**Kick-off memo: in-rack coolant distribution unit**

Data-centre operators are filling single 19-inch racks with liquid-cooled servers. They need an in-rack coolant distribution unit that circulates coolant through one rack's cold plates and gives the heat to facility water, without the liquids ever mixing. Plan for 500 a year at a works cost of €8,000.

- **Duty:** 100 kW, day and night. Coolant (water or 25 % propylene glycol) leaves at most 5 K warmer than the incoming facility water, and at least 2 K above the dew point, which the building system sends us.
- **Rack loop, already fixed:** 100 l/min at 1.5 bar drop outside the unit; cold plates rated 6 bar; 35 l in all, from 20 to 50 °C.
- **Facility water:** up to 125 l/min, up to 10 bar.
- **Failures:** losing one pump or one power feed must not stop the duty.
- **Power:** at most 850 W, 90 to 264 V, from two C19 cords, either alone.
- **Rack:** 4U; panel 482.6 x 177 mm, slots 465.1 x 133.35 mm apart, body under 450 mm wide. The rack's support rails carry the weight. At most 1,200 mm over handles and couplings. Air passes front to rear only.
- **Mass:** at most 50 kg dry; two people lift it.
- **Hoses:** four, at the rear, with our own plug: 39.9 mm across, locking groove 37.9 mm in diameter 32 mm behind the nose, centre post flush with the nose. Joined without tools, released with under 50 N, self-closing on our side.
- **Leaks:** hold 1.5 l, report it, and lead the rest to a 10 mm drain hose.
- **Data:** Ethernet and RS485 at the rear.

We are a sheet-metal, pipe-welding and turning shop. We have no foundry and no brazing furnace, and there is no money for casting or deep-drawing tools.

**Design reasoning**

**What 100 kW in four rack units asks for**

1. **Temperatures.** 100 l/min of water warms by 100 / (1.67 x 4.18) = 14.3 K. I size the facility side for 112 l/min, which warms by 12.8 K. With 5 K at the cold end and 6.5 K at the warm end, the mean difference is 5.7 K.
2. **Loads.** At 10 bar a 39.9 mm plug is pushed out with 1,250 N. The filled unit weighs about 51 kg, so each of four grips carries 125 N.
3. **Pressure window.** 35 l of glycol mix grows by about 0.49 l. A 1.5 l vessel, charged to 0.5 bar with the loop filled to 0.7 bar, then reaches 1.7 bar, or 2.0 bar once its gas is at 50 °C too. The pump adds 2.6 bar, which makes 4.6 bar. A 5 bar relief valve stays shut in normal running if it opens less than 0.4 bar early. Charged to 0.7 bar and filled to 1 bar, the loop would run at 2.6 + 2.6 = 5.2 bar, above the relief valve's setting.

**Fitting exchanger, pumps and electrics side by side**

4. **Exchanger.** A shell-and-tube type at about 1,500 W/m²K needs 11.7 m². That is some 745 tubes of 10 mm, 0.5 m long, in a bundle about 370 mm across: twice our height. A brazed plate pack of 44 plates, 526 x 140 mm, gives 3.1 m² in 110 mm of width. We have no furnace, so it is bought.
5. **Layout.** At 526 mm the pack cannot lie across a 450 mm body. Electrics, exchanger, pumps and reservoir in one line take 292 + 526 + 180 + 102 = 1,100 mm. Front panel, handles and couplings make that 1,230 mm, which is too long. So the exchanger lies lengthwise on the left, with two pumps and the vessel beside it. The reservoir lies across the front and the electrics sit at the rear left.
6. **Two full-size pumps.** Each gives 100 l/min at 2.6 bar from 770 W; one runs and one waits. Pumps of 2.3 bar would leave only 1.0 to 1.5 bar outside the unit. Plug-in pumps would swap faster, but add two self-closing valves to the path, about 0.22 bar, and head is our scarcest quantity. Each pump is therefore held by two union nuts and two foot nuts, and lifts straight out once the foot nuts are off and the union nuts slid back.

**One poppet valve in six places**

7. **Shared insert.** The four hose sockets must close themselves, and each pump needs a check valve. All six use the same poppet, bonded seal, guide and threaded port stub, which serves the cost aim. Only the springs and the housings differ. The check spring needs 2.3 N to start, 0.05 bar on the 24 mm seat. The narrowest passage is that seat less the poppet's 5 mm nose: 433 mm², or 3.9 m/s.
8. **Hose lock.** Eighteen 4.5 mm balls share the 1,250 N, 69 N each. The sleeve moves 5 mm against a spring of about 11 N. On release the poppet shuts while the plug is still 8 mm inside its O-ring.

**Keeping liquids, mains and leaks apart**

9. **Pipes.** 32 x 1.5 mm 316 tube carries 100 l/min at 2.5 m/s; 10 bar stresses it to 1 x 29 / 3 = 10 MPa. One continuous welded circuit could not take up welding scatter, so five bought grip joints with 4 mm gaps join the spools.
10. **Temperature control.** A ball valve with a V-shaped port sits in the facility inlet. At an estimated Kv of 13 it drops (6.72 / 13)² = 0.27 bar, beside 0.38 in the exchanger and 0.28 in two poppets. Whether that steers the flow finely enough must be worked out with the site's pressure. Its actuator opens on power loss.
11. **Reservoir.** A 101.6 x 2 mm tube holds the 50 µm filter, separates air and feeds both pumps. The filter comes out through a screwed cap at the side.
12. **Pan and splash wall.** The tray is a welded pan with a leak rope and a drain barb. A sheet wall parts the pipework from the mains, supplies and board, but its 195 x 41 mm opening in front of the supplies lets spray in. It needs a baffle that air can pass, which isn't in the model yet.
13. **Power and air.** Each inlet feeds its own 850 W supply, since the bus draws about 801 W, and a redundancy module joins them on one 24 V bus. Three fans blow through a shallow box, so all 65 rear vents work. 100 W at 15 K rise needs 5.5 l/s.
14. **Mass.** Cover, front panel, electrics carrier and splash wall are 5052 aluminium. In stainless they would add about 6.6 kg and take 44 kg past the limit. The pan and plates that are welded or wet stay stainless.

**Making 500 a year without casting tools**

- Tray, cover, end walls, front panel, carrier, fan box: turret punched; all but the flat front panel are folded. Inside bend radius equals sheet thickness. Thin sheets get drawn collars for tapped threads.
- Port and backing plates, brackets, pockets, splash wall: laser cut; the brackets, pockets and wall are then folded.
- Sockets, sleeves, poppets, stubs, valve parts: turned and milled, with lead-ins for O-rings.
- Pipes: sawn, bent on one 48 mm radius (20 mm for small tubes), TIG welded, pickled.
- Poppet seals: compression moulded onto the poppet. Flat gaskets: die cut.
- Control board: four layers, machine placed.

**Bought:** exchanger, pumps, filter, vessel, relief valves, sensors, grip joints, actuator, small dry-break sockets for filling and bleeding, mains inlets, data connectors, supplies, redundancy module, fans, screen, balls, O-rings and fasteners.

**Order of assembly**

1. Weld corner posts, ribs and drain barb into the tray; press in the studs.
2. Weld the pipe spools in fixtures, join them and lower the circuit into the tray.
3. Bolt in the control valve; fit check valves, pumps, filter, sensors and relief valves.
4. Fit the rear panel with its fans and connectors, then the four sockets.
5. Pressure-test each loop at 1.5 times its pressure, with the relief valves out and their bosses plugged; flush, and refit the valves.
6. Fit electrics, splash wall and harness, then the front, and last the cover.

**Check against the brief**

- 100 kW at 5 K: to be tested. It asks 100,000 / (3.1 x 5.7) = 5,700 W/m²K of the exchanger with water; glycol transfers less well, so its maker must rate both.
- 2 K above dew point: to be tested.
- 100 l/min at 1.5 bar outside: to be tested. 2.6 bar less 0.33 for three poppets, 0.3 for the exchanger and an estimated 0.2 to 0.7 for filter and pipes leaves 1.3 to 1.8 bar. Filter and pipes must therefore be held to 2.6 - 1.5 - 0.63 = 0.47 bar. At 0.7 bar the need is missed, and pumps strong enough to make up for it would break the power limit.
- Cold plates at 6 bar: not shown. Relief is set at 5 bar; its data sheet must give the opening tolerance, and full flow below 6 bar. Loop of 35 l: met, 2.0 bar at the 10 bar vessel.
- Facility water: to be tested. The bought parts' ratings cover it, but our own sockets and valve have yet to prove it. It uses 112 l/min; exchanger, grip joints and sensors are rated 16 bar, above the 1.5 x 10 = 15 bar of the pressure test, relief at 12 bar.
- One pump or feed lost: to be tested. The standby pump takes over with the same head, and the remaining 850 W supply carries about 801 W, a thin margin.
- Power: about 770 + 31 = 801 W on the bus, with 10 W allowed for the control board, and 843 W from the mains at 95 %; to be measured. That stays under 850 W only if the supplies hold 95 % at 90 V too, and if the redundancy module and the 24 V cables together lose no more than 850 x 0.95 - 801 = 6.5 W, or 0.2 V at 33 A; both must be measured, and supplies, module or cables changed if they fall short. At 90 V it is 9.4 A on a 16 A breaker; a 10 A one may trip in a warm rack.
- Rack: met; body 435 x 175.5 mm, panel and slots to standard. Length: met, 1,084 mm.
- Mass: met, 44 kg dry. It is lifted filled, at about 51 kg.
- Hoses: self-closing, no tools. Spring force 11 N; friction to be tested.
- Leaks: to be tested. With the unit lying level about 1.9 l fits below the drain, but the studs pressed through the floor must prove tight, the rope must report, and the barb's 7 mm bore must carry off the rest.
- Air front to rear; Ethernet and RS485: met.
- Cost: not costed; it must be priced against €8,000 before release. The shared valve, folded sheet and bought exchanger serve it.

**Trade-offs, and what stays open**

- Each uncoupling spills about 10 ml, and hoses are joined only with site valves shut and pressure off. A sleeve pulled back at 10 bar still frees the plug with 1,250 N, which can injure. Safety here is missed: before the unit is released each socket needs a lock that pressure holds shut, and the model doesn't have it. How the pressure reaches the sleeve, how that way is sealed and at what pressure the lock lets go have to be worked out; it adds parts, and its release point must be tested.
- Changing a pump or the filter means stopping, draining and taking the unit out of the rack, since the cover's screws are at the sides. Can the buyer plan such stops in a day-and-night duty?
- The facility side has no drain and must be blown out.
- The ears only locate the unit; it must lie on its rails.
- The large cover blank needs deburring by hand.

design.py (build123d, millimetres) builds the pieces and their assembly, and ends with product, the parts list, where each made piece names the folder of its shop programs. Its other words: bodies: what moves as one, the first standing still; joins: how the copies of a body hold; joints: a tree, each at 0 in the pose drawn; holds_by: the pair that keeps a setting, or hand, or load; stops: copies that meet at the end of a range; springs: their two ends; cables: drawn only; order: each copy with the way it comes from, and how far; show: about six seconds of the product at work; yearly: how many are made in a year; spec: the ratings, loads, sizes and flows of such a product; tools: tool points with their payload. Part 1 of 3:

FILE: design.py
"""In-rack liquid-to-liquid coolant distribution unit, 4U, 100 kW. The rear panel faces -y."""
from math import cos, radians, sin, tan

from build123d import *


X, Y, Z = Vector(1, 0, 0), Vector(0, 1, 0), Vector(0, 0, 1)
SIDES = (-1, 1)
UP, DOWN = (Align.CENTER, Align.CENTER, Align.MIN), (Align.CENTER, Align.CENTER, Align.MAX)
CLEAR = {2: 2.4, 2.5: 2.9, 3: 3.4, 4: 4.5, 5: 5.5, 6: 6.6}
COLLAR_H = {2: 0.8, 2.5: 1, 3: 1.2, 4: 1.3}

# Chassis
WIDTH, HEIGHT, DEPTH = 435, 175.5, 954
COVER_T, SHEET_T, BRACKET_T, PLATE_T, PANEL_T = 1, 1.5, 2, 3, 4
HALF, TOP, BEND = WIDTH / 2 - COVER_T, HEIGHT - COVER_T, 2 * SHEET_T
FLOOR, TRAY_SIDE, TRAY_LIP, CORNER = SHEET_T, 23, 19, BEND  # a welded pan, closed by a square post at each corner
RIB_Y, RIB_L, RIB_W, RIB_H = (345, 497, 715), 422, 30, 14
WALL_FLANGE, TOP_FLANGE, TOP_FLANGE_HALF, RELIEF = 30, 15, 197, 2
COVER_SCREW_Y = [20 + 231 * i for i in range(5)]
COVER_SCREW_LOW, COVER_SCREW_HIGH = 15, 95
COVER_SCREWS = [(y, COVER_SCREW_LOW) for y in COVER_SCREW_Y] + [(y, COVER_SCREW_HIGH) for y in COVER_SCREW_Y[::4]]
POCKET_Y, POCKET_Z, POCKET_L, POCKET_H = 131, 123.5, 70, 27
POCKET_DEPTH, POCKET_FLANGE, POCKET_DROP = 20, 12, 1.5
SCREW_ROW_LOW, SCREW_ROW_HIGH = 12.5, 163
LIP_SCREWS = [(s * 102, SCREW_ROW_LOW) for s in SIDES]
PLATE_SCREWS = [(205, 27.5), (205, 148), (102, SCREW_ROW_HIGH)]
BACKING_SCREWS = [(-x, z) for x, z in PLATE_SCREWS]
PLATE_EDGE, PLATE_LOW, PLATE_HIGH, PORT_PLATE_LEFT, BACKING_RIGHT = 212, 20, 170, 22, 14
VENT_AT, VENT_D, VENT_PITCH, VENT_COUNT = (-55, 116), 5, 10, (13, 5)
EARTH_HOLE, EARTH_NOTCH = (-200, 16), 7  # the pan's lip is notched round its collar
PANEL_W, PANEL_H, PANEL_R = 482.6, 177, 8  # rack 19, 4U
EDGE_BREAK = 0.3  # round the front panel's outline, window and rack slots, and on the outside of all vents
RACK_SLOT, RACK_PITCH = (10.3, 7), (465.1, 133.35)  # rack 19, 4U
HANDLE_X, HANDLE_SPAN, HANDLE_OUT, HANDLE_D, HANDLE_R, HANDLE_THREAD = 228.5, 100, 38, 10, 15, 12
HANDLE_SCREWS = [(s * HANDLE_X, PANEL_H / 2 + k * HANDLE_SPAN / 2) for s in SIDES for k in SIDES]
FRONT_LOW, FRONT_HIGH = ([(x, z) for x in (-150, 0, 150)] for z in (SCREW_ROW_LOW, SCREW_ROW_HIGH))
FRAME_WINDOW = (380, 120)
INTAKE_X, INTAKE_Z, INTAKE_PITCH, INTAKE_COUNT = 135, 105, 8.5, (12, 8)
SCREEN, SCREEN_WINDOW, SCREEN_PITCH = (132, 86, 26), (100, 60), (120, 74)
SCREEN_SCREWS = [(s * SCREEN_PITCH[0] / 2, PANEL_H / 2 + k * SCREEN_PITCH[1] / 2) for s in SIDES for k in SIDES]

# Connectors on the rear panel, as (x, z)
INLETS = [(-162, 50), (-71, 50)]
INLET_FLANGE, INLET_BODY, INLET_SCREW = (80, 58, 35, 3), (56, 30, 28), 33
C20_X, C20_RECESS, C20_PIN, C20_PITCH = -14.5, (21, 29, 20), (2, 6), (8, 13)  # IEC 60320 C20
ROCKER_X, ROCKER, ROCKER_SWING = 12, (24, 20), 14
JACKS = [(-184.5, 112.5), (-160, 112.5)]
JACK_FLANGE, JACK_RISE, JACK_FACE, JACK_BODY, JACK_SCREW = (20.5, 32, 3), 3, (14.5, 16), (17, 18.5), 14.5
RJ45, RJ45_SLOTS, RJ45_CATCH, RJ45_DEPTH = (11.9, 6.8), (6.3, 4.06), 2.4, 11.2  # RJ45 jack
TERMINALS = {2: (-183, 151), 4: (-154, 151)}  # by their number of poles
POLE, TERMINAL_H, TERMINAL_BODY_H = 3.81, 15, 8
TERMINAL_SCREWS = {n: [(s * (n * POLE / 2 + 4.5), 4.5) for s in SIDES] for n in TERMINALS}
CONNECTOR_WINDOW = (-167, 130, 60, 62)
FAN, FAN_DEPTH, FAN_BORE, FAN_HOLES = 40, 28, 38, 32  # fan 40
PLENUM, PLENUM_DEPTH = (130, 50), 15
FAN_Y, FAN_X = SHEET_T + PLATE_T + PLENUM_DEPTH, [i * (FAN + 1) for i in (-1, 0, 1)]
FANS = [(VENT_AT[0] + x, VENT_AT[1]) for x in FAN_X]
FAN_SCREWS = [(x + s * FAN_HOLES / 2, s * FAN_HOLES / 2) for x in FAN_X for s in SIDES]
INLET_SCREWS = [(x + s * INLET_SCREW, z) for x, z in INLETS for s in SIDES]

# Liquid ports: the upper pair serves the facility and the lower pair the servers
HIGH, LOW = 128, 46.5
FACILITY_OUT_X, FACILITY_IN_X, SUPPLY_X, RETURN_X = 50, 140, 90, 175
PORTS = [(FACILITY_OUT_X, HIGH), (FACILITY_IN_X, HIGH), (SUPPLY_X, LOW), (RETURN_X, LOW)]
SMALL_X, BLEED_Z, DRAIN_Z, SMALL_L, SMALL_D = 49, 81, 37, 60, 20
SMALL_PORTS = [(SMALL_X, BLEED_Z), (SMALL_X, DRAIN_Z)]
RELIEF_OUTLETS, TRAY_DRAIN = [(100, 92), (132, 36)], (132, 10.5)  # barbs for 10 mm drain hoses, between the sockets
BARB_D, BARB_HOSE, BARB_BORE, BARB_SHANK, BARB_BEAD, BARB_L = 12, 10, 7, 5, 17, 24  # lengths from its middle

# Main socket, along its axis from the rear panel outward; balls, sleeve and O-ring are fitted with silicone grease.
# It takes the hose plug of the maker's own series: 39.9 across, with a ball groove of 37.9 lying 32 behind its nose
SOCKET_L, SOCKET_D, SOCKET_HEX, HEX_L, NECK_END, MOUTH_D, MOUTH_END = 83, 47, 41, 16, 31, 40, 43
COLLAR_D, COLLAR = 53, (49, 51)
BALLS, BALL_D, BALL_Z, BALL_HOLE, BALL_LIP = 18, 4.5, 75, 4.6, 4.2
BALL_R, BALL_SEAT_R = SOCKET_D / 2 + 0.05 - BALL_D / 2, MOUTH_D / 2 + 0.4
RING_GROOVE, PLUG_GROOVE, SNAP_RING_D = (45.4, 80.3, 81.6), (43.4, 59.7, 62.4), 51.5  # diameter, from, to
SLEEVE_D, SLEEVE_REAR_D, SLEEVE, SLEEVE_STEP, SLEEVE_TRAVEL = 57, 55.5, (49, 82.5), 61, 5
LAND_Z, LAND_END, BALL_LIFT, RAMP_ANGLE = 73.5, 75.8, 1, 25  # the sleeve's land locks the balls, and its ramp lifts them back in
GRIP_GROOVES = [(SLEEVE_D - 1.2, z, z + 1.5) for z in (72.5, 76.5)]
SLEEVE_SPRING = dict(wire=1.8, outer=51.2, active_coils=3, free_length=60, fitted_length=LAND_Z - COLLAR[1])

# Poppet valve, the same in sockets and check valves
PORT_THREAD, PORT_CORE, PORT_THREAD_END, PORT_SEAL = (36, 1.5), 34.4, 17, (37, 3)
CHAMBER_D, SEAT_D, SEAT_Z, POPPET_TRAVEL = 37, 24, 41, 9
STUB_D, STUB_NOSE, STUB_SHOULDER, STUB_L, STUB_NECK_D = 42, 14, 8, 32, 33.8
SPIDER_D, SPIDER_T, SPIDER_HUB, SPIDER_WEB = 32, 2, 13, 2
GUIDE_D, BUSH_D, BUSH_L, SPRING_Z = 5, 8, 12, STUB_NOSE + 1
HEAD_D, HEAD_Z, RIM_Z, SHANK_D, POPPET_GROOVE, SEAL_BEAD = 28, 34, 36.5, 8, (20, 39.3, 41.3), (13, 40.5)
POPPET_SPRING = dict(wire=1.1, outer=SPIDER_HUB, active_coils=4.5, free_length=27, fitted_length=HEAD_Z - SPRING_Z)
CHECK_SPRING = dict(wire=0.7, outer=10.4, active_coils=8, free_length=27, fitted_length=HEAD_Z - SPRING_Z)
CHECK_L, CHECK_D, SPANNER_HOLE = 52, 41, (5, 3, 42)  # diameter, depth, place
UNION_THREAD, UNION_D, UNION_COLLAR, UNION_HEX, UNION_HEX_L, UNION_L, UNION_LIP = (47.8, 2.309), 44.4, 3, 55, 13, 22, 3  # G1 1/2
GASKET_T, GASKET_GAP, GASKET_BORE, SPIGOT_L, TAIL_L = 2, 1.6, 31, 1, 46  # a spigot on each union face carries the gasket

# Pipework
PIPE_D, PIPE_WALL, PIPE_R, TUBE_D, TUBE_R, SET_IN = 32, 1.5, 48, 12, 20, 13
BORE = PIPE_D - 2 * PIPE_WALL
JOINT_D, JOINT_L, JOINT_LUG, PIPE_GAP = 48, 46, (24, 14), 4
HX, HX_LEFT, HX_Y, HX_PITCH, HX_STUB, HX_WALL, HX_THREAD = (110, 526, 140), -204, 585, 470, 25, 14, 12
HX_X, HX_Z, HX_PORT_X = HX_LEFT + HX[0] / 2, (HIGH + LOW) / 2, HX_LEFT + HX[0] + HX_STUB
HOT_Y, COLD_Y = HX_Y - HX_PITCH / 2, HX_Y + HX_PITCH / 2
CRADLE_Y, CRADLE_W, CRADLE_H, CRADLE_BOLT_Z, CRADLE_STUD = (460, 670), 40, 60, 48, 35
SHIM = (12, 6.4, 1.6)
CRADLE_X = HX_X - SHIM[2] / 2
PUMP_X, PUMP_Z, PUMP_D, PUMP_L, PUMP_NECK, PUMP_FOOT = (-40, 52), 55, 86, 180, 30, 4
FLOAT_HOLE, FLOAT_SLOT = 7, 9
PUMP_STUDS = [(s * 33, s * 72) for s in SIDES]
HEADER_Y, HEADER_D, HEADER_WALL, HEADER, HEADER_SET_IN = 410, 48.3, 2, (-68, 118), 15
CHECK_Y = HEADER_Y + HEADER_SET_IN + STUB_L
PUMP_Y = CHECK_Y + CHECK_L + GASKET_GAP + PUMP_L / 2
TAIL_Y = PUMP_Y + PUMP_L / 2 + GASKET_GAP
TANK_D, TANK_WALL, TANK, TANK_END_T, TAIL_SET_IN, BOSS_SET_IN = 101.6, 2, (-66, 170), 6, 46, 47.5
RING_L, RING_LIP, CAP_THREAD, CAP_SEAL = 22, 6, (72, 2), (80.6, 2.3)
CAP_D, CAP_FLANGE, CAP_SPIGOT, CAP_RELIEF, CAP_RECESS, CAP_HEX, CAP_HEX_L = 86, 4, 15, (69.2, -4, 0), 13, 24, 10
CAP_X, FILTER_D, FILTER_BORE, FILTER_SEAT = TANK[1] + RING_L, 60, 50, (70, 14)
FILTER_GASKET_T, FILTER_GAP, REST_W, REST_L, REST_PLAY = 5, 4, 33, 216, 0.3
FILTER_L = CAP_X - CAP_SPIGOT + CAP_RECESS - TANK[0] - 2 * FILTER_GAP
FOOT_OFFSET, FOOT_L, FOOT_W, FOOT_STUD = 36, 32, 30, 23
FOOT_H = PUMP_Z - FLOOR - ((TANK_D / 2) ** 2 - FOOT_OFFSET**2) ** 0.5
TANK_FEET = [(-30, 1), (135, 1), (6, -1)]  # x, side
G14 = dict(thread=(13.16, 1.337), core=11.8, d=22, body=18, depth=12, seal=18.4, neck=12, bore=8, length=32)  # G1/4
G12 = dict(thread=(20.96, 1.814), core=19.15, d=32, body=24, depth=15, seal=26.4, neck=18, bore=13, length=40)  # G1/2
SEAL_DEPTH = 1.5
ARCH_Y, ARCH_ANGLE, BLEED_RISE = 330, 30, 10
DRAIN_X, DRAIN_LOW, DRAIN_BENDS, DRAIN_SET_IN = 103, 23, [(70, 20), (150, 30)], 30  # bends: y, angle
ARCH_SLOPE = Vector(0, -cos(radians(ARCH_ANGLE)), sin(radians(ARCH_ANGLE)))
ARCH_Z = PUMP_Z + (HEADER_Y - ARCH_Y) * tan(radians(ARCH_ANGLE))
ARCH_TOP = ARCH_Z - PIPE_R * (1 / cos(radians(ARCH_ANGLE)) - 1)
RELIEF_WAY = Vector(cos(radians(30)), 0, -sin(radians(30)))
# Branches, as a point on the axis of the pipe or tank and the way out; each flow sensor stands at the end of a long straight
RETURN_SENSOR, RETURN_FLOW = (Vector(52, HOT_Y, LOW), -Y), (Vector(RETURN_X, 280, LOW), Z)
SUPPLY_SENSOR, OUTLET_SENSOR = (Vector(SUPPLY_X, 185, LOW), Z), (Vector(-20, HOT_Y, HIGH), Y)
INLET_SENSOR, INLET_FLOW = (Vector(-30, COLD_Y, HIGH), -Y), (Vector(FACILITY_IN_X, 735, HIGH), -X)
SUPPLY_RELIEF, FACILITY_RELIEF = (Vector(SUPPLY_X, 140, LOW), Z), (Vector(FACILITY_OUT_X, 230, HIGH), RELIEF_WAY)
BLEED, DRAIN = (Vector(SUPPLY_X, ARCH_Y, ARCH_TOP), -X), (Vector(DRAIN_X, COLD_Y, DRAIN_LOW), -Y)
VENT = (Vector(154, COLD_Y, PUMP_Z), Z)
LEVEL, SUCTION_SENSOR = ((Vector(x, COLD_Y, PUMP_Z), (Y + Z).normalized()) for x in (80, 20))
VESSEL_PORT, VESSEL = (Vector(150, COLD_Y, 62), -Y), (90, 270)
RELIEF_L, RELIEF_SIDE, RELIEF_REACH, HOSE_D = 40, 26, 23, 14  # angle valves: length, height and reach of the side outlet, and its hose
CLIP_POST, CLIP_W, CLIP_TAB = (7.1, 15), 12, 55
CLIP_AT = (VESSEL_PORT[0].X + CLIP_TAB, 545)
SUCTIONS = [(Vector(x, COLD_Y, PUMP_Z), -Y) for x in PUMP_X]
DISCHARGES = [(Vector(x, HEADER_Y, PUMP_Z), Y) for x in PUMP_X]
HEADER_OUTLET = (Vector(SUPPLY_X, HEADER_Y, PUMP_Z), ARCH_SLOPE)

# Control valve, about its ball: the flow along y, the stem along z
VALVE_Y, VALVE_W, VALVE_L, VALVE_TOP, VALVE_BORE, VALVE_BOLT, VALVE_GROOVE = 410, 60, 42, 36, 42, 22, (47.4, 2.8, 1.5)
VALVE_BALL, BALL_BORE, BALL_ENDS, BALL_FLOOR, TONGUE, SLOT_Z = 40, 25, (-15.2, 19.5), 12, 6, 15.5
V_PORT, V_PORT_R = [(14, 0), (-4, 11.8), (-11.5, 4.8), (-11.5, -4.8), (-4, -11.8)], 2  # the outlet closes toward its tip; Kv about 13
SEAT_FLOAT, SEAT_RING = 0.2, (36.4, 1.6)  # an O-ring behind each seat presses it on the ball
SEAT_CONE = VALVE_BALL / 2**0.5  # radius plus distance of a 45 degree cone that touches the ball
FLANGE_D, FLANGE_T, FLANGE_L = 76, 6, 34
STEM_D, STEM_COLLAR, STEM_GROOVE, STEM_FLATS, STEM_END, TONGUE_END = 12, (16, 3), (9.7, 26, 28.1), 8, 54, 21
STEM_BORE, STEM_BUSH, BUSH_FLANGE = 12.2, 14, (20, 1)  # the stem runs and thrusts in a flanged bush
COLLAR_SEAT_Z = VALVE_TOP - STEM_COLLAR[1] - BUSH_FLANGE[1]
LEAD_ANGLE, LEAD_L, LEAD_ROUND = 20, 1.5, 0.3  # the stem bore's lead-in for its greased O-ring, ISO 3601-2
LEAD_R, LEAD_Z = STEM_BORE / 2 + LEAD_L * tan(radians(LEAD_ANGLE)), COLLAR_SEAT_Z - LEAD_L
GLAND_T, GLAND_SCREW, ACTUATOR_SCREW, ACTUATOR, ACTUATOR_OFFSET = 6, 14, 22, (60, 96, 45), 16
VALVE_HOLES = [(s * VALVE_BOLT, k * VALVE_BOLT) for s in SIDES for k in SIDES]

# Electrics
CARRIER_X, CARRIER_Y, CARRIER_W, CARRIER_L, CARRIER_H, CARRIER_FOOT = -92.5, 180, 204, 220, 70.5, 18
SHELF = FLOOR + CARRIER_H
CARRIER_STUDS = [(s * (CARRIER_W / 2 + 10.5), k * 90) for s in SIDES for k in SIDES]
PSU, PSU_X, PSU_HOLES = (96, 200, 41), 49.5, [(s * 30, k * 92) for s in SIDES for k in SIDES]
PSU_SCREWS = [(s * PSU_X + x, y) for s in SIDES for x, y in PSU_HOLES]
BOARD, BOARD_Y, BOARD_R, STANDOFF_D, STANDOFF_L = (170, 110, 1.6), -28, 3, 4.2, 10
BOARD_HOLES = [(x, k * 49) for x in (-79, 0, 79) for k in SIDES]
BOARD_AT = Vector(CARRIER_X, CARRIER_Y + BOARD_Y, SHELF - SHEET_T + STANDOFF_L)
MODULE, MODULE_Y, MODULE_SCREW = (110, 50, 35), 58, 64
WALL_X, WALL_Y, WALL_START, WALL_TOP, WALL_FOOT = 30, CARRIER_Y + CARRIER_L / 2 + 2, 18, 173, 18
GROMMET_X, GROMMET_Z, GROMMET = -72, 156, (150, 18)
EARTH_STUD = (-116, 56)
HEADERS = {  # the board's connectors
    "leak rope": (-68, 47), "screen": (-53, 47), "level": (-36, 47), "24 V": (-16, 47), "valve": (16, 47), "pump 1": (33, 47),
    "pump 2": (50, 47), "inlet flow": (67, 47), "inlet sensor": (78, 28), "outlet sensor": (78, 10), "supply sensor": (78, -8),
    "return sensor": (78, -26), "return flow": (67, -47), "fan 3": (52, -47), "fan 2": (38, -47), "fan 1": (24, -47),
    "serial terminal": (-16, -47), "service jack": (-34, -47), "leak terminal": (-50, -47), "suction sensor": (-78, 24)}
NETWORK_SOCKET = (-BOARD[0] / 2, -18)
WASHER = (10, 5.3, 1)
FLOATING = ([(x, COLD_Y + side * (FOOT_OFFSET + FOOT_STUD), BRACKET_T + WASHER[2]) for x, side in TANK_FEET]
            + [(x + dx, PUMP_Y + dy, PUMP_FOOT + WASHER[2]) for x in PUMP_X for dx, dy in PUMP_STUDS])
STUDS = ([(CRADLE_X + s * CRADLE_STUD, y, BRACKET_T) for y in CRADLE_Y for s in SIDES]  # x, y, what the nut clamps
         + FLOATING + [(CARRIER_X + x, CARRIER_Y + y, SHEET_T + COVER_T * (x > 0 or y > 0)) for x, y in CARRIER_STUDS] + [(*EARTH_STUD, WASHER[2])])


def on(point, axis, x_dir=None):
    """A place whose z is the axis."""
    return Plane(origin=point, x_dir=x_dir, z_dir=axis).location


def branch(port, distance):
    return port[0] + port[1] * distance


# Middle lines of the bent pipes
RETURN_PATH = [(RETURN_X, STUB_L, LOW), (RETURN_X, HOT_Y, LOW), (HX_PORT_X + PIPE_GAP, HOT_Y, LOW)]
SUPPLY_PATH = [(SUPPLY_X, STUB_L, LOW), (SUPPLY_X, ARCH_Y - (ARCH_Z - LOW) / tan(radians(ARCH_ANGLE)), LOW),
               (SUPPLY_X, ARCH_Y, ARCH_Z), branch(HEADER_OUTLET, HEADER_SET_IN)]
OUTLET_PATH = [(FACILITY_OUT_X, STUB_L, HIGH), (FACILITY_OUT_X, HOT_Y, HIGH), (HX_PORT_X + PIPE_GAP, HOT_Y, HIGH)]
FEED_PATH = [(FACILITY_IN_X, VALVE_Y + VALVE_L / 2 + FLANGE_L, HIGH), (FACILITY_IN_X, COLD_Y, HIGH), (HX_PORT_X, COLD_Y, HIGH)]
BLEED_PATH = [(SMALL_X, SHEET_T + G14["length"], BLEED_Z), (SMALL_X, ARCH_Y - (ARCH_TOP - BLEED_Z) / tan(radians(BLEED_RISE)), BLEED_Z),
              (SMALL_X, ARCH_Y, ARCH_TOP), branch(BLEED, SET_IN)]
(DROP_Y, DROP), (JOG_Y, JOG) = DRAIN_BENDS
DRAIN_PATH = [(SMALL_X, SHEET_T + G14["length"], DRAIN_Z), (SMALL_X, DROP_Y, DRAIN_Z), (SMALL_X, DROP_Y + (DRAIN_Z - DRAIN_LOW) / tan(radians(DROP)), DRAIN_LOW),
              (SMALL_X, JOG_Y, DRAIN_LOW), (DRAIN_X, JOG_Y + (DRAIN_X - SMALL_X) / tan(radians(JOG)), DRAIN_LOW), branch(DRAIN, DRAIN_SET_IN)]
HANDLE_PATH = [(0, 0, -HANDLE_SPAN / 2), (0, HANDLE_OUT, -HANDLE_SPAN / 2), (0, HANDLE_OUT, HANDLE_SPAN / 2), (0, 0, HANDLE_SPAN / 2)]
INLET_PIPE_L, LINK_L = VALVE_Y - VALVE_L / 2 - FLANGE_L - PIPE_GAP - STUB_L, COLD_Y - TAIL_SET_IN - TAIL_Y - TAIL_L - PIPE_GAP

RETURN_PORTS, SUPPLY_PORTS = [RETURN_SENSOR, RETURN_FLOW], [SUPPLY_SENSOR, SUPPLY_RELIEF, BLEED]
OUTLET_PORTS, FEED_PORTS = [OUTLET_SENSOR, FACILITY_RELIEF], [INLET_SENSOR, INLET_FLOW]
SHELL_HOLES = [(p, PIPE_D) for p in SUCTIONS] + [(p, TUBE_D) for p in (VENT, LEVEL, SUCTION_SENSOR, DRAIN)] + [(VESSEL_PORT, G12["neck"])]
HEADER_HOLES = [(p, PIPE_D) for p in (*DISCHARGES, HEADER_OUTLET)]
SHELL_AT, HEADER_AT = Vector(TANK[0], COLD_Y, PUMP_Z), Vector(HEADER[0], HEADER_Y, PUMP_Z)

# Half sections of the turned pieces, as (radius, z): the outside upward, then the inside downward
def groove(r, d, low, high):
    return [(r, low), (d / 2, low), (d / 2, high), (r, high)]


def boss_section(thread, core, d, body, depth, seal, neck, bore, length):
    drilled = SEAL_DEPTH + depth + 2.5 * thread[1]
    return [(neck / 2, -length), (neck / 2, -body - (d - neck) / 2), (d / 2, -body), (d / 2, -0.5), (d / 2 - 0.5, 0),
            (seal / 2, 0), (seal / 2, -SEAL_DEPTH), (thread[0] / 2, -SEAL_DEPTH), (thread[0] / 2, -SEAL_DEPTH - depth),
            (core / 2, -SEAL_DEPTH - depth), (core / 2, -drilled), (bore / 2, -drilled - (core - bore) / 2 / tan(radians(59))), (bore / 2, -length)]


CHAMBER_END = SEAT_Z - (PORT_CORE - SEAT_D) / 2
CHAMBER = [(SEAT_D / 2, MOUTH_END), (SEAT_D / 2, SEAT_Z), (PORT_CORE / 2, CHAMBER_END), (CHAMBER_D / 2, CHAMBER_END), (CHAMBER_D / 2, PORT_THREAD_END),
           (PORT_THREAD[0] / 2, PORT_THREAD_END), (PORT_THREAD[0] / 2, PORT_SEAL[1]), (PORT_SEAL[0] / 2, PORT_SEAL[1]),
           (PORT_SEAL[0] / 2, 0.5), (PORT_SEAL[0] / 2 + 0.3, 0)]
SOCKET_SECTION = [(SOCKET_HEX / 2, 0), (SOCKET_D / 2, 1.5), *groove(SOCKET_D / 2, SOCKET_HEX, HEX_L, NECK_END), (SOCKET_D / 2, COLLAR[0]),
                  (COLLAR_D / 2, COLLAR[0]), (COLLAR_D / 2, COLLAR[1]), (SOCKET_D / 2, COLLAR[1]), *groove(SOCKET_D / 2, *RING_GROOVE),
                  (SOCKET_D / 2, SOCKET_L - 0.5), (SOCKET_D / 2 - 0.5, SOCKET_L), (MOUTH_D / 2 + 0.8, SOCKET_L), (MOUTH_D / 2, SOCKET_L - 1.5),
                  *groove(MOUTH_D / 2, *PLUG_GROOVE)[::-1], (MOUTH_D / 2, MOUTH_END), *CHAMBER]
LAND_R, SPRING_ROOM_R, RING_ROOM_R = SOCKET_D / 2 + 0.1, SLEEVE_SPRING["outer"] / 2 + 0.5, SNAP_RING_D / 2 + 0.25
SLEEVE_SECTION = [(SLEEVE_REAR_D / 2 - 0.4, SLEEVE[0]), (SLEEVE_REAR_D / 2, SLEEVE[0] + 1), (SLEEVE_REAR_D / 2, SLEEVE_STEP), (SLEEVE_D / 2, SLEEVE_STEP + 1),
                  *[p for g in GRIP_GROOVES for p in groove(SLEEVE_D / 2, *g)], (SLEEVE_D / 2, SLEEVE[1] - 1.5), (SLEEVE_D / 2 - 1.5, SLEEVE[1]),
                  (RING_ROOM_R, SLEEVE[1]), (RING_ROOM_R, RING_GROOVE[1]), (LAND_R + BALL_LIFT, RING_GROOVE[1]),
                  (LAND_R + BALL_LIFT, LAND_END + BALL_LIFT / tan(radians(RAMP_ANGLE))), (LAND_R, LAND_END), (LAND_R, LAND_Z),
                  (SPRING_ROOM_R, LAND_Z), (SPRING_ROOM_R, COLLAR[1] + SLEEVE_TRAVEL), (COLLAR_D / 2 + 0.1, COLLAR[1] + SLEEVE_TRAVEL), (COLLAR_D / 2 + 0.1, SLEEVE[0])]
GUIDE_R, GUIDE_END, SHANK_Z = GUIDE_D / 2 - 0.075, SPRING_Z - BUSH_L - 1, SPRING_Z + POPPET_TRAVEL
LIP_R, NOSE_R, NOSE_END = SEAT_D / 2 - 0.2, 2.5, MOUTH_END + POPPET_TRAVEL - 0.5
POPPET_SECTION = [(0, GUIDE_END), (GUIDE_R - 0.5, GUIDE_END), (GUIDE_R, GUIDE_END + 0.5), (GUIDE_R, SHANK_Z), (SHANK_D / 2, SHANK_Z), (SHANK_D / 2, HEAD_Z),
                  (SPIDER_HUB / 2 + 0.5, HEAD_Z), (HEAD_D / 2, RIM_Z), (HEAD_D / 2, SEAT_Z - (HEAD_D - SEAT_D) / 2), (SEAT_D / 2 + SEAT_Z - POPPET_GROOVE[1], POPPET_GROOVE[1]),
                  *groove(LIP_R, *POPPET_GROOVE)[1:], (LIP_R, SEAT_Z + 1), (NOSE_R, MOUTH_END + 2.5), (NOSE_R, NOSE_END - 0.5), (NOSE_R - 0.5, NOSE_END), (0, NOSE_END)]
SEAL_SECTION = [(SEAL_BEAD[0], POPPET_GROOVE[1]), SEAL_BEAD, *groove(LIP_R, *POPPET_GROOVE)[:0:-1]]
BUSH_SECTION = [(BUSH_D / 2 - 0.3, SPRING_Z - BUSH_L), (BUSH_D / 2 + 0.04, SPRING_Z - BUSH_L + 1), (BUSH_D / 2 + 0.04, STUB_NOSE), (SPIDER_HUB / 2, STUB_NOSE),
                (SPIDER_HUB / 2, SPRING_Z), (GUIDE_D / 2, SPRING_Z), (GUIDE_D / 2, SPRING_Z - BUSH_L)]
BARB_HALF = [(BARB_D / 2, BARB_SHANK), (BARB_HOSE / 2, BARB_SHANK), (BARB_HOSE / 2, BARB_BEAD), (BARB_HOSE / 2 + 0.5, BARB_BEAD), (BARB_HOSE / 2 + 0.5, BARB_BEAD + 1),
             (BARB_HOSE / 2 - 0.4, BARB_L), (BARB_BORE / 2, BARB_L)]
BARB_SECTION = [(r, -z) for r, z in BARB_HALF[::-1]] + BARB_HALF
STUB_SECTION = [(PIPE_D / 2, -STUB_L), (PIPE_D / 2, -STUB_SHOULDER - (STUB_D - PIPE_D) / 2), (STUB_D / 2, -STUB_SHOULDER), (STUB_D / 2, 0),
                *groove(PORT_THREAD[0] / 2, STUB_NECK_D, 0, PORT_SEAL[1])[1:], (PORT_THREAD[0] / 2, STUB_NOSE - 1), (PORT_THREAD[0] / 2 - 1, STUB_NOSE),
                (SPIDER_D / 2 + 0.15, STUB_NOSE), (SPIDER_D / 2 + 0.15, STUB_NOSE - SPIDER_T), (BORE / 2, STUB_NOSE - SPIDER_T), (BORE / 2, -STUB_L)]
CHECK_SECTION = [(CHECK_D / 2 - 0.3, 0), (CHECK_D / 2, 0.3), (CHECK_D / 2, CHECK_L - UNION_COLLAR), (UNION_D / 2, CHECK_L - UNION_COLLAR), (UNION_D / 2, CHECK_L),
                 (GASKET_BORE / 2, CHECK_L), (GASKET_BORE / 2, CHECK_L + SPIGOT_L), (BORE / 2, CHECK_L + SPIGOT_L), (BORE / 2, MOUTH_END + 6), *CHAMBER]
TAIL_SECTION = [(UNION_D / 2, 0), (UNION_D / 2, UNION_COLLAR), (CHECK_D / 2, UNION_COLLAR), (CHECK_D / 2, 8), (PIPE_D / 2, 12.5), (PIPE_D / 2, TAIL_L), (BORE / 2, TAIL_L),
                (BORE / 2, -SPIGOT_L), (GASKET_BORE / 2, -SPIGOT_L), (GASKET_BORE / 2, 0)]
UNION_RELIEF = (UNION_THREAD[0] + 0.4, UNION_LIP, UNION_LIP + 4)
NUT_SECTION = [(UNION_HEX / 2 - 0.5, 0), (UNION_HEX / 2 + 4, 2.5), (UNION_HEX / 2 + 4, UNION_HEX_L - 2.5), (UNION_HEX / 2 - 0.5, UNION_HEX_L), (UNION_HEX / 2 - 0.5, UNION_L),
               (UNION_THREAD[0] / 2, UNION_L), *groove(UNION_THREAD[0] / 2, *UNION_RELIEF)[:0:-1], (CHECK_D / 2 + 0.2, UNION_LIP), (CHECK_D / 2 + 0.2, 0)]
RING_SECTION = [(TANK_D / 2, 0), (TANK_D / 2, RING_L - 1), (TANK_D / 2 - 1, RING_L), (CAP_SEAL[0] / 2, RING_L),
                (CAP_SEAL[0] / 2, RING_L - CAP_SEAL[1]), (CAP_THREAD[0] / 2, RING_L - CAP_SEAL[1]), (CAP_THREAD[0] / 2, RING_LIP),
                (TANK_D / 2 - TANK_WALL, RING_LIP), (TANK_D / 2 - TANK_WALL, 0)]
CAP_SECTION = [(CAP_THREAD[0] / 2 - 1.3, -CAP_SPIGOT), (CAP_THREAD[0] / 2, 1.3 - CAP_SPIGOT), *groove(CAP_THREAD[0] / 2, *CAP_RELIEF)[:3], (CAP_D / 2, 0),
               (CAP_D / 2, CAP_FLANGE - 0.5), (CAP_D / 2 - 0.5, CAP_FLANGE), (CAP_HEX / 2 + 1.7, CAP_FLANGE), (CAP_HEX / 2 + 1.7, CAP_FLANGE + CAP_HEX_L - 1),
               (CAP_HEX / 2, CAP_FLANGE + CAP_HEX_L), (0, CAP_FLANGE + CAP_HEX_L), (0, CAP_RECESS - CAP_SPIGOT),
               (FILTER_D / 2 + 0.1, CAP_RECESS - CAP_SPIGOT), (FILTER_D / 2 + 0.1, 3 - CAP_SPIGOT), (FILTER_D / 2 + 1.8, -CAP_SPIGOT)]
FILTER_SEAT_SECTION = [(FILTER_SEAT[0] / 2, 0), (FILTER_SEAT[0] / 2, FILTER_SEAT[1]), (FILTER_D / 2 + 3.5, FILTER_SEAT[1]), (FILTER_D / 2 + 0.1, FILTER_SEAT[1] - 5), (FILTER_D / 2 + 0.1, 0)]
FLANGE_SECTION = [(FLANGE_D / 2, 0), (FLANGE_D / 2, FLANGE_T), (PIPE_D / 2 + 2, FLANGE_T), (PIPE_D / 2, FLANGE_T + 4), (PIPE_D / 2, FLANGE_L),
                  (BORE / 2, FLANGE_L), (BORE / 2, FLANGE_T + 8), (BALL_BORE / 2, FLANGE_T), (BALL_BORE / 2, 0)]
SEAT_END, SEAT_STEP = VALVE_L / 2 - SEAT_FLOAT, VALVE_L / 2 - SEAT_RING[1]
SEAT_SECTION = [(VALVE_BORE / 2 - 0.05, 12), (VALVE_BORE / 2 - 0.05, SEAT_STEP), (SEAT_RING[0] / 2, SEAT_STEP), (SEAT_RING[0] / 2, SEAT_END), (BALL_BORE / 2, SEAT_END),
                (BALL_BORE / 2, SEAT_CONE - BALL_BORE / 2), (SEAT_CONE - 12, 12)]
STEM_R, STEM_FOOT, THRUST_Z = STEM_D / 2 - 0.04, SLOT_Z + 0.3, VALVE_TOP - BUSH_FLANGE[1]
STEM_SECTION = [(0, STEM_FOOT), (STEM_R - 0.5, STEM_FOOT), (STEM_R, STEM_FOOT + 0.5), *groove(STEM_R, *STEM_GROOVE), (STEM_R, THRUST_Z - STEM_COLLAR[1]),
                (STEM_COLLAR[0] / 2, THRUST_Z - STEM_COLLAR[1]), (STEM_COLLAR[0] / 2, THRUST_Z - 0.1), (STEM_R, THRUST_Z - 0.1),
                (STEM_R, STEM_END - 0.5), (STEM_R - 0.5, STEM_END), (0, STEM_END)]


# Features that several pieces share
def turned(half_section):
    with BuildPart() as piece:
        with BuildSketch(Plane.XZ):
            Polygon(*half_section, align=None)
        revolve(axis=Axis.Z)
    return piece.part


def ring(outer, inner, length):
    with BuildPart() as piece:
        Cylinder(outer / 2, length, align=UP)
        Hole(inner / 2)
    return piece.part


def hexagon(across_flats, low, high):
    with BuildPart() as piece:
        with BuildSketch(Plane.XY.offset(low)):
            RegularPolygon(across_flats / 2, 6, major_radius=False, rotation=30)
        extrude(amount=high - low)
    return piece.part


def folded(plane, start, end, t, *corners):
    """Sheet of thickness t along a middle line in the plane, bent at an inside radius of t."""
    with BuildPart() as piece:
        with BuildSketch(plane.offset(start)):
            with BuildLine():
                FilletPolyline(*corners, radius=1.5 * t)
            trace(line_width=t)
        extrude(amount=end - start, dir=plane.z_dir)
    return piece.part


def holes(plane, d, places, depth):
    """Plugs that reach from the plane into the metal behind it."""
    with BuildPart() as piece:
        with BuildSketch(plane), Locations(*places):
            Circle(d / 2)
        extrude(amount=-depth)
    return piece.part


def collars(plane, d, places):
    """Drawn collars on the far side of a chassis sheet, for tapping."""
    return holes(plane, d + SHEET_T, places, SHEET_T + COLLAR_H[d])


def pipe(path, d, radius, ports=()):
    """A bent pipe, with its start at the origin and a hole at each branch."""
    start = Vector(path[0])
    with BuildPart() as piece:
        with BuildLine() as middle:
            FilletPolyline(*[Vector(p) - start for p in path], radius=radius)
        with BuildSketch(Plane.XZ):
            Circle(d / 2)
            Circle(d / 2 - PIPE_WALL, mode=Mode.SUBTRACT)
        sweep(path=middle.wire())
        for point, way in ports:
            with Locations(on(point - start, way)):
                Cylinder(TUBE_D / 2, d, align=UP, mode=Mode.SUBTRACT)
    return piece.part


def drum(start, d, wall, length, ports):
    """A straight tube along x, with a hole at each branch."""
    with BuildPart() as piece:
        add(on((0, 0, 0), X) * ring(d, d - 2 * wall, length))
        for (point, way), size in ports:
            with Locations(on(point - start, way)):
                Cylinder(size / 2, d, align=UP, mode=Mode.SUBTRACT)
    return piece.part


# Chassis
def make_tray():
    m = SHEET_T / 2
    with BuildPart() as tray:
        add(folded(Plane.XZ, SHEET_T + CORNER - DEPTH, -SHEET_T - CORNER, SHEET_T, (m - HALF, TRAY_SIDE), (m - HALF, m), (HALF - m, m), (HALF - m, TRAY_SIDE)))
        add(folded(Plane.YZ, CORNER - HALF, HALF - CORNER, SHEET_T, (3 * m, TRAY_LIP), (3 * m, m), (DEPTH - 3 * m, m), (DEPTH - 3 * m, TRAY_LIP)))
        add(holes(Plane.XZ, BARB_D, [TRAY_DRAIN], BEND), mode=Mode.SUBTRACT)
        with Locations((EARTH_HOLE[0], BEND, EARTH_HOLE[1])):
            Box(EARTH_NOTCH, 2 * BEND, EARTH_NOTCH, mode=Mode.SUBTRACT)
        tapped = [(Plane((s * HALF, 0, 0), s * Y, s * X), 3, [(s * y, COVER_SCREW_LOW) for y in COVER_SCREW_Y]) for s in SIDES]
        tapped += [(Plane.XZ.offset(-SHEET_T), 4, LIP_SCREWS), (Plane((0, DEPTH - SHEET_T, 0), -X, Y), 4, FRONT_LOW)]
        for plane, d, places in tapped:
            add(collars(plane, d, places))
            add(holes(plane, d, places, BEND), mode=Mode.SUBTRACT)
        add(holes(Plane.XY.offset(FLOOR), 5, [stud[:2] for stud in STUDS], FLOOR), mode=Mode.SUBTRACT)
        add(holes(Plane.XY.offset(FLOOR), CLIP_POST[0], [CLIP_AT], FLOOR), mode=Mode.SUBTRACT)
    return tray.part


def make_tray_corner():
    with BuildPart() as post:
        Box(CORNER, CORNER, TRAY_LIP, align=UP)
    return post.part


def make_floor_rib():
    m, y = SHEET_T / 2, (RIB_W - SHEET_T) / 2
    return folded(Plane.YZ, -RIB_L / 2, RIB_L / 2, SHEET_T, (-y, RIB_H), (-y, m), (y, m), (y, RIB_H))


def make_cover():
    x, z = (WIDTH - COVER_T) / 2, HEIGHT - COVER_T / 2
    with BuildPart() as cover:
        add(folded(Plane.XZ, -DEPTH, -BEND, COVER_T, (-x, 0.5), (-x, z), (x, z), (x, 0.5)))
        with BuildSketch(Plane.YZ):
            with Locations(*COVER_SCREWS):
                Circle(CLEAR[3] / 2)
            with Locations((POCKET_Y, POCKET_Z)):
                RectangleRounded(POCKET_L, POCKET_H, 2)
        extrude(amount=WIDTH, both=True, mode=Mode.SUBTRACT)
    return cover.part


def cup(length, height, depth):
    """An open box of thin sheet, with a flange along two sides for spot welds."""
    m, x, y = COVER_T / 2, length / 2 + 1.5 * COVER_T, height / 2 + 1.5 * COVER_T
    with BuildPart() as box:
        add(folded(Plane.YZ, -length / 2, length / 2, COVER_T, (-y - POCKET_FLANGE, -m), (-y, -m), (-y, m - depth), (y, m - depth), (y, -m), (y + POCKET_FLANGE, -m)))
        add(folded(Plane.XZ, -height / 2, height / 2, COVER_T, (-x, -0.3), (-x, m - depth), (x, m - depth), (x, -0.3)))
    return box.part


def make_pocket():
    return cup(POCKET_L, POCKET_H, POCKET_DEPTH)


def make_fan_box():
    back = Plane((0, 0, -PLENUM_DEPTH), X, -Z)
    screws = [(x, -y) for x, y in FAN_SCREWS]
    with BuildPart() as box:
        add(cup(*PLENUM, PLENUM_DEPTH))
        add(holes(back, 3 + COVER_T, screws, 2 * COVER_T))
        add(holes(back, 3, screws, BEND), mode=Mode.SUBTRACT)
        add(holes(back, FAN_BORE - 2, [(x, 0) for x in FAN_X], COVER_T), mode=Mode.SUBTRACT)
    return box.part

def end_wall(screw_y):
    """What rear panel and front frame share: a plate whose three flanges lie inside the cover."""
    m = SHEET_T / 2
    with BuildPart() as wall:
        with BuildSketch(Plane.XZ):
            with Locations((0, 0.5)):
                Rectangle(2 * (HALF - BEND), TOP - 1.5, align=(Align.CENTER, Align.MIN))
            with Locations((0, TOP - BEND)):
                Rectangle(2 * TOP_FLANGE_HALF, BEND, align=(Align.CENTER, Align.MIN), mode=Mode.SUBTRACT)
            with Locations(*[(s * (TOP_FLANGE_HALF + RELIEF / 2), TOP - BEND) for s in SIDES]):
                Rectangle(RELIEF, 2 * RELIEF, mode=Mode.SUBTRACT)
        extrude(amount=-SHEET_T)
        add(folded(Plane.YZ, -TOP_FLANGE_HALF, TOP_FLANGE_HALF, SHEET_T, (m, TOP - TOP_FLANGE), (m, TOP - m), (TOP_FLANGE, TOP - m)))
        for s in SIDES:
            add(folded(Plane.XY, TRAY_SIDE + 1, TOP - 1, SHEET_T, (s * (HALF - 10), m), (s * (HALF - m), m), (s * (HALF - m), WALL_FLANGE)))
            plane, places = Plane((s * HALF, 0, 0), s * Y, s * X), [(s * screw_y, COVER_SCREW_HIGH)]
            add(collars(plane, 3, places))
            add(holes(plane, 3, places, BEND), mode=Mode.SUBTRACT)
    return wall.part

def make_rear_panel():
    with BuildPart() as panel:
        add(end_wall(COVER_SCREW_Y[0]))
        with BuildSketch(Plane.XZ):
            with Locations(VENT_AT), GridLocations(VENT_PITCH, VENT_PITCH, *VENT_COUNT):
                Circle(VENT_D / 2)
            for d, places in [(STUB_D + 0.6, PORTS), (G14["d"], SMALL_PORTS), (CLEAR[4], LIP_SCREWS + PLATE_SCREWS + BACKING_SCREWS),
                              (CLEAR[3], INLET_SCREWS), (BARB_D + 1, [*RELIEF_OUTLETS, TRAY_DRAIN])]:
                with Locations(*places):
                    Circle(d / 2)
            with Locations(*INLETS):
                Rectangle(INLET_BODY[0] + 0.5, INLET_BODY[1] + 2.5)
            with Locations(*JACKS):
                Rectangle(JACK_BODY[0] + 0.5, JACK_BODY[1] + 0.5)
            for poles, (x, z) in TERMINALS.items():
                with Locations((x, z - 2)):
                    Rectangle(poles * POLE + 2.5, TERMINAL_BODY_H + 0.5)
        extrude(amount=-SHEET_T, mode=Mode.SUBTRACT)
        for d, places in [(4, [EARTH_HOLE]), (2.5, [(x, z + JACK_SCREW) for x, z in JACKS]),
                          (2, [(x + u, z + v) for n, (x, z) in TERMINALS.items() for u, v in TERMINAL_SCREWS[n]])]:
            add(collars(Plane.XZ, d, places))
            add(holes(Plane.XZ, d, places, BEND), mode=Mode.SUBTRACT)
    return panel.part


def make_front_frame():
    with BuildPart() as frame:
        add(end_wall(DEPTH - COVER_SCREW_Y[-1]))
        add(collars(Plane.XZ, 4, FRONT_HIGH))
        add(holes(Plane.XZ, 4, FRONT_HIGH, BEND), mode=Mode.SUBTRACT)
        add(holes(Plane.XZ, CLEAR[4], FRONT_LOW, SHEET_T), mode=Mode.SUBTRACT)
        with BuildSketch(Plane.XZ), Locations((0, PANEL_H / 2)):
            Rectangle(*FRAME_WINDOW)
        extrude(amount=-SHEET_T, mode=Mode.SUBTRACT)
    return frame.part


def make_front_panel():  # lies front face up
    with BuildPart() as panel:
        with BuildSketch(), Locations((0, PANEL_H / 2)):
            RectangleRounded(PANEL_W, PANEL_H, PANEL_R)
            Rectangle(*SCREEN_WINDOW, mode=Mode.SUBTRACT)
            with GridLocations(*RACK_PITCH, 2, 2):
                SlotOverall(*RACK_SLOT, mode=Mode.SUBTRACT)
        extrude(amount=PANEL_T)
        with BuildSketch():
            with Locations(*[(s * INTAKE_X, INTAKE_Z) for s in SIDES]), GridLocations(INTAKE_PITCH, INTAKE_PITCH, *INTAKE_COUNT):
                Circle(VENT_D / 2)
        extrude(amount=PANEL_T, mode=Mode.SUBTRACT)
        for d, places in [(4, FRONT_LOW + FRONT_HIGH), (3, SCREEN_SCREWS)]:
            with Locations(*[(x, y, PANEL_T) for x, y in places]):
                CounterSinkHole(CLEAR[d] / 2, 1.12 * d, counter_sink_angle=90)
        with Locations(*[on((x, y, 0), -Z) for x, y in HANDLE_SCREWS]):
            CounterSinkHole(CLEAR[5] / 2, 1.12 * 5, counter_sink_angle=90)
    return panel.part


def make_handle():
    with BuildPart() as handle:
        with BuildLine() as middle:
            FilletPolyline(*HANDLE_PATH, radius=HANDLE_R)
        with BuildSketch(Plane(HANDLE_PATH[0], X, Y)):
            Circle(HANDLE_D / 2)
        sweep(path=middle.wire())
        for d, depth in [(5, HANDLE_THREAD), (4.2, HANDLE_THREAD + 3)]:
            add(holes(Plane.XZ, d, [(0, s * HANDLE_SPAN / 2) for s in SIDES], depth), mode=Mode.SUBTRACT)
    return handle.part


def make_port_plate():
    with BuildPart() as plate:
        with BuildSketch():
            with Locations(((PORT_PLATE_LEFT + PLATE_EDGE) / 2, (PLATE_LOW + PLATE_HIGH) / 2)):
                RectangleRounded(PLATE_EDGE - PORT_PLATE_LEFT, PLATE_HIGH - PLATE_LOW, 3)
            for d, places in [(STUB_D + 0.2, PORTS), (G14["d"] + 0.2, SMALL_PORTS), (BARB_D + 0.2, RELIEF_OUTLETS), (4, PLATE_SCREWS)]:
                with Locations(*places):
                    Circle(d / 2, mode=Mode.SUBTRACT)
        extrude(amount=PLATE_T)
    return plate.part


def make_backing_plate():
    with BuildPart() as plate:
        with BuildSketch():
            with Locations(((BACKING_RIGHT - PLATE_EDGE) / 2, (PLATE_LOW + PLATE_HIGH) / 2)):
                RectangleRounded(PLATE_EDGE + BACKING_RIGHT, PLATE_HIGH - PLATE_LOW, 3)
            with Locations(CONNECTOR_WINDOW[:2]):
                RectangleRounded(*CONNECTOR_WINDOW[2:], 2, mode=Mode.SUBTRACT)
            with Locations(*INLETS):
                RectangleRounded(INLET_BODY[0] + 2, INLET_BODY[1] + 4, 1.5, mode=Mode.SUBTRACT)
            with Locations(VENT_AT):
                RectangleRounded(*PLENUM, 2, mode=Mode.SUBTRACT)
            for d, places in [(4, BACKING_SCREWS), (3, INLET_SCREWS)]:
                with Locations(*places):
                    Circle(d / 2, mode=Mode.SUBTRACT)
        extrude(amount=PLATE_T)
    return plate.part


def make_carrier():
    m, x, toe = SHEET_T / 2, (CARRIER_W - SHEET_T) / 2, CARRIER_W / 2 + CARRIER_FOOT
    with BuildPart() as carrier:
        add(folded(Plane.XZ, -CARRIER_L / 2, CARRIER_L / 2, SHEET_T, (-toe, m), (-x, m), (-x, CARRIER_H - m), (x, CARRIER_H - m), (x, m), (toe, m)))
        for d, places in [(CLEAR[5], CARRIER_STUDS), (CLEAR[4], PSU_SCREWS), (STANDOFF_D, [(u, v + BOARD_Y) for u, v in BOARD_HOLES]),
                          (5, [(s * MODULE_SCREW, MODULE_Y) for s in SIDES])]:
            add(holes(Plane.XY.offset(CARRIER_H), d, places, CARRIER_H), mode=Mode.SUBTRACT)
    return carrier.part


def make_splash_wall():
    m, foot, left = COVER_T / 2, FLOOR + SHEET_T + COVER_T / 2, 3 - HALF
    x, y, low = WALL_X - m, WALL_Y - m, foot + 1.5 * COVER_T
    with BuildPart() as wall:
        add(folded(Plane.XY, low, WALL_TOP, COVER_T, (x, WALL_START), (x, y), (left, y)))
        add(folded(Plane.XZ, 5 - WALL_Y, -WALL_START, COVER_T, (x, low + 5), (x, foot), (WALL_X - WALL_FOOT, foot)))
        add(folded(Plane.YZ, left, left + WALL_FOOT - 2, COVER_T, (y, low + 5), (y, foot), (WALL_Y - 2 * WALL_FOOT, foot)))
        add(holes(Plane.XY.offset(low), CLEAR[5], [(CARRIER_X + u, CARRIER_Y + v) for u, v in CARRIER_STUDS], low), mode=Mode.SUBTRACT)
        with BuildSketch(Plane.XZ.offset(-WALL_Y)):
            with Locations((CARRIER_X, SHELF - SHEET_T - PSU[2] / 2)):
                RectangleRounded(2 * PSU_X + PSU[0], PSU[2], 2)
            with Locations((GROMMET_X, GROMMET_Z)):
                SlotOverall(*GROMMET)
        extrude(amount=COVER_T, mode=Mode.SUBTRACT)
    return wall.part


def make_cradle():
    m, x = BRACKET_T / 2, (HX[0] + SHIM[2] + BRACKET_T) / 2
    with BuildPart() as cradle:
        add(folded(Plane.XZ, -CRADLE_W / 2, CRADLE_W / 2, BRACKET_T, (-x, CRADLE_H), (-x, m), (x, m), (x, CRADLE_H)))
        add(holes(Plane.XY.offset(BRACKET_T), CLEAR[5], [(s * CRADLE_STUD, 0) for s in SIDES], BRACKET_T), mode=Mode.SUBTRACT)
        with BuildSketch(Plane.YZ), Locations((0, CRADLE_BOLT_Z - FLOOR)):
            SlotOverall(FLOAT_SLOT, CLEAR[6])
        extrude(amount=HX[0], both=True, mode=Mode.SUBTRACT)
    return cradle.part


def make_tank_foot():
    m = BRACKET_T / 2
    with BuildPart() as foot:
        add(folded(Plane.YZ, -FOOT_W / 2, FOOT_W / 2, BRACKET_T, (m, FOOT_H), (m, m), (FOOT_L, m)))
        add(holes(Plane.XY.offset(BRACKET_T), FLOAT_HOLE, [(0, FOOT_STUD)], BRACKET_T), mode=Mode.SUBTRACT)
    return foot.part


# Sockets and check valves
def make_socket_body():
    with BuildPart() as body:
        add(turned(SOCKET_SECTION))
        with BuildSketch():
            Circle(COLLAR_D / 2)
            RegularPolygon(SOCKET_HEX / 2, 6, major_radius=False, rotation=30, mode=Mode.SUBTRACT)
        extrude(amount=HEX_L, mode=Mode.SUBTRACT)
        lip = BALL_SEAT_R - (BALL_HOLE - BALL_LIP) / 2 / tan(radians(59))
        seat = turned([(0, SEAT_D / 2), (BALL_LIP / 2, SEAT_D / 2), (BALL_LIP / 2, lip), (BALL_HOLE / 2, BALL_SEAT_R), (BALL_HOLE / 2, COLLAR_D / 2), (0, COLLAR_D / 2)])
        with PolarLocations(0, BALLS), Locations(on((0, 0, BALL_Z), X)):
            add(seat, mode=Mode.SUBTRACT)
    return body.part


def make_sleeve():
    return turned(SLEEVE_SECTION)


def make_poppet():
    return turned(POPPET_SECTION)


def make_poppet_seal():  # vulcanised into the poppet's groove
    return turned(SEAL_SECTION)


def make_guide_bush():
    return turned(BUSH_SECTION)


def make_spider():
    with BuildPart() as spider:
        with BuildSketch():
            Circle(SPIDER_D / 2)
            Circle(SPIDER_D / 2 - 1.5, mode=Mode.SUBTRACT)
            Circle(SPIDER_HUB / 2)
            with PolarLocations(SPIDER_D / 3, 3):
                Rectangle(SPIDER_D / 3 - 1, SPIDER_WEB)
            Circle(BUSH_D / 2, mode=Mode.SUBTRACT)
        extrude(amount=SPIDER_T)
    return spider.part


def coil(wire, outer, fitted_length, **_):
    return ring(outer, outer - 2 * wire, fitted_length)


def make_sleeve_spring():
    return coil(**SLEEVE_SPRING)


def make_poppet_spring():
    return coil(**POPPET_SPRING)


def make_check_spring():
    return coil(**CHECK_SPRING)


def make_port_stub():
    return turned(STUB_SECTION)


def make_check_body():
    d, depth, z = SPANNER_HOLE
    with BuildPart() as body:
        add(turned(CHECK_SECTION))
        with Locations(*[on((s * CHECK_D / 2, 0, z), s * X) for s in SIDES]):
            Hole(d / 2, depth)
    return body.part


def make_union_nut():
    with BuildPart() as nut:
        add(turned(NUT_SECTION))
        add(hexagon(UNION_HEX, 0, UNION_L), mode=Mode.INTERSECT)
    return nut.part


def make_union_tail():
    return turned(TAIL_SECTION)


def make_union_gasket():
    return ring(UNION_D, GASKET_BORE, GASKET_T)


# Pipework and reservoir
def make_return_pipe():
    return pipe(RETURN_PATH, PIPE_D, PIPE_R, RETURN_PORTS)


def make_supply_pipe():
    return pipe(SUPPLY_PATH, PIPE_D, PIPE_R, SUPPLY_PORTS)


def make_outlet_pipe():
    return pipe(OUTLET_PATH, PIPE_D, PIPE_R, OUTLET_PORTS)


def make_feed_pipe():
    return pipe(FEED_PATH, PIPE_D, PIPE_R, FEED_PORTS)

def make_bleed_tube():
    return pipe(BLEED_PATH, TUBE_D, TUBE_R)


def make_drain_tube():
    return pipe(DRAIN_PATH, TUBE_D, TUBE_R)


def make_inlet_pipe():
    return ring(PIPE_D, BORE, INLET_PIPE_L)


def make_link_pipe():
    return ring(PIPE_D, BORE, LINK_L)

def make_hose_barb():
    return turned(BARB_SECTION)


def make_small_boss():
    return turned(boss_section(**G14))
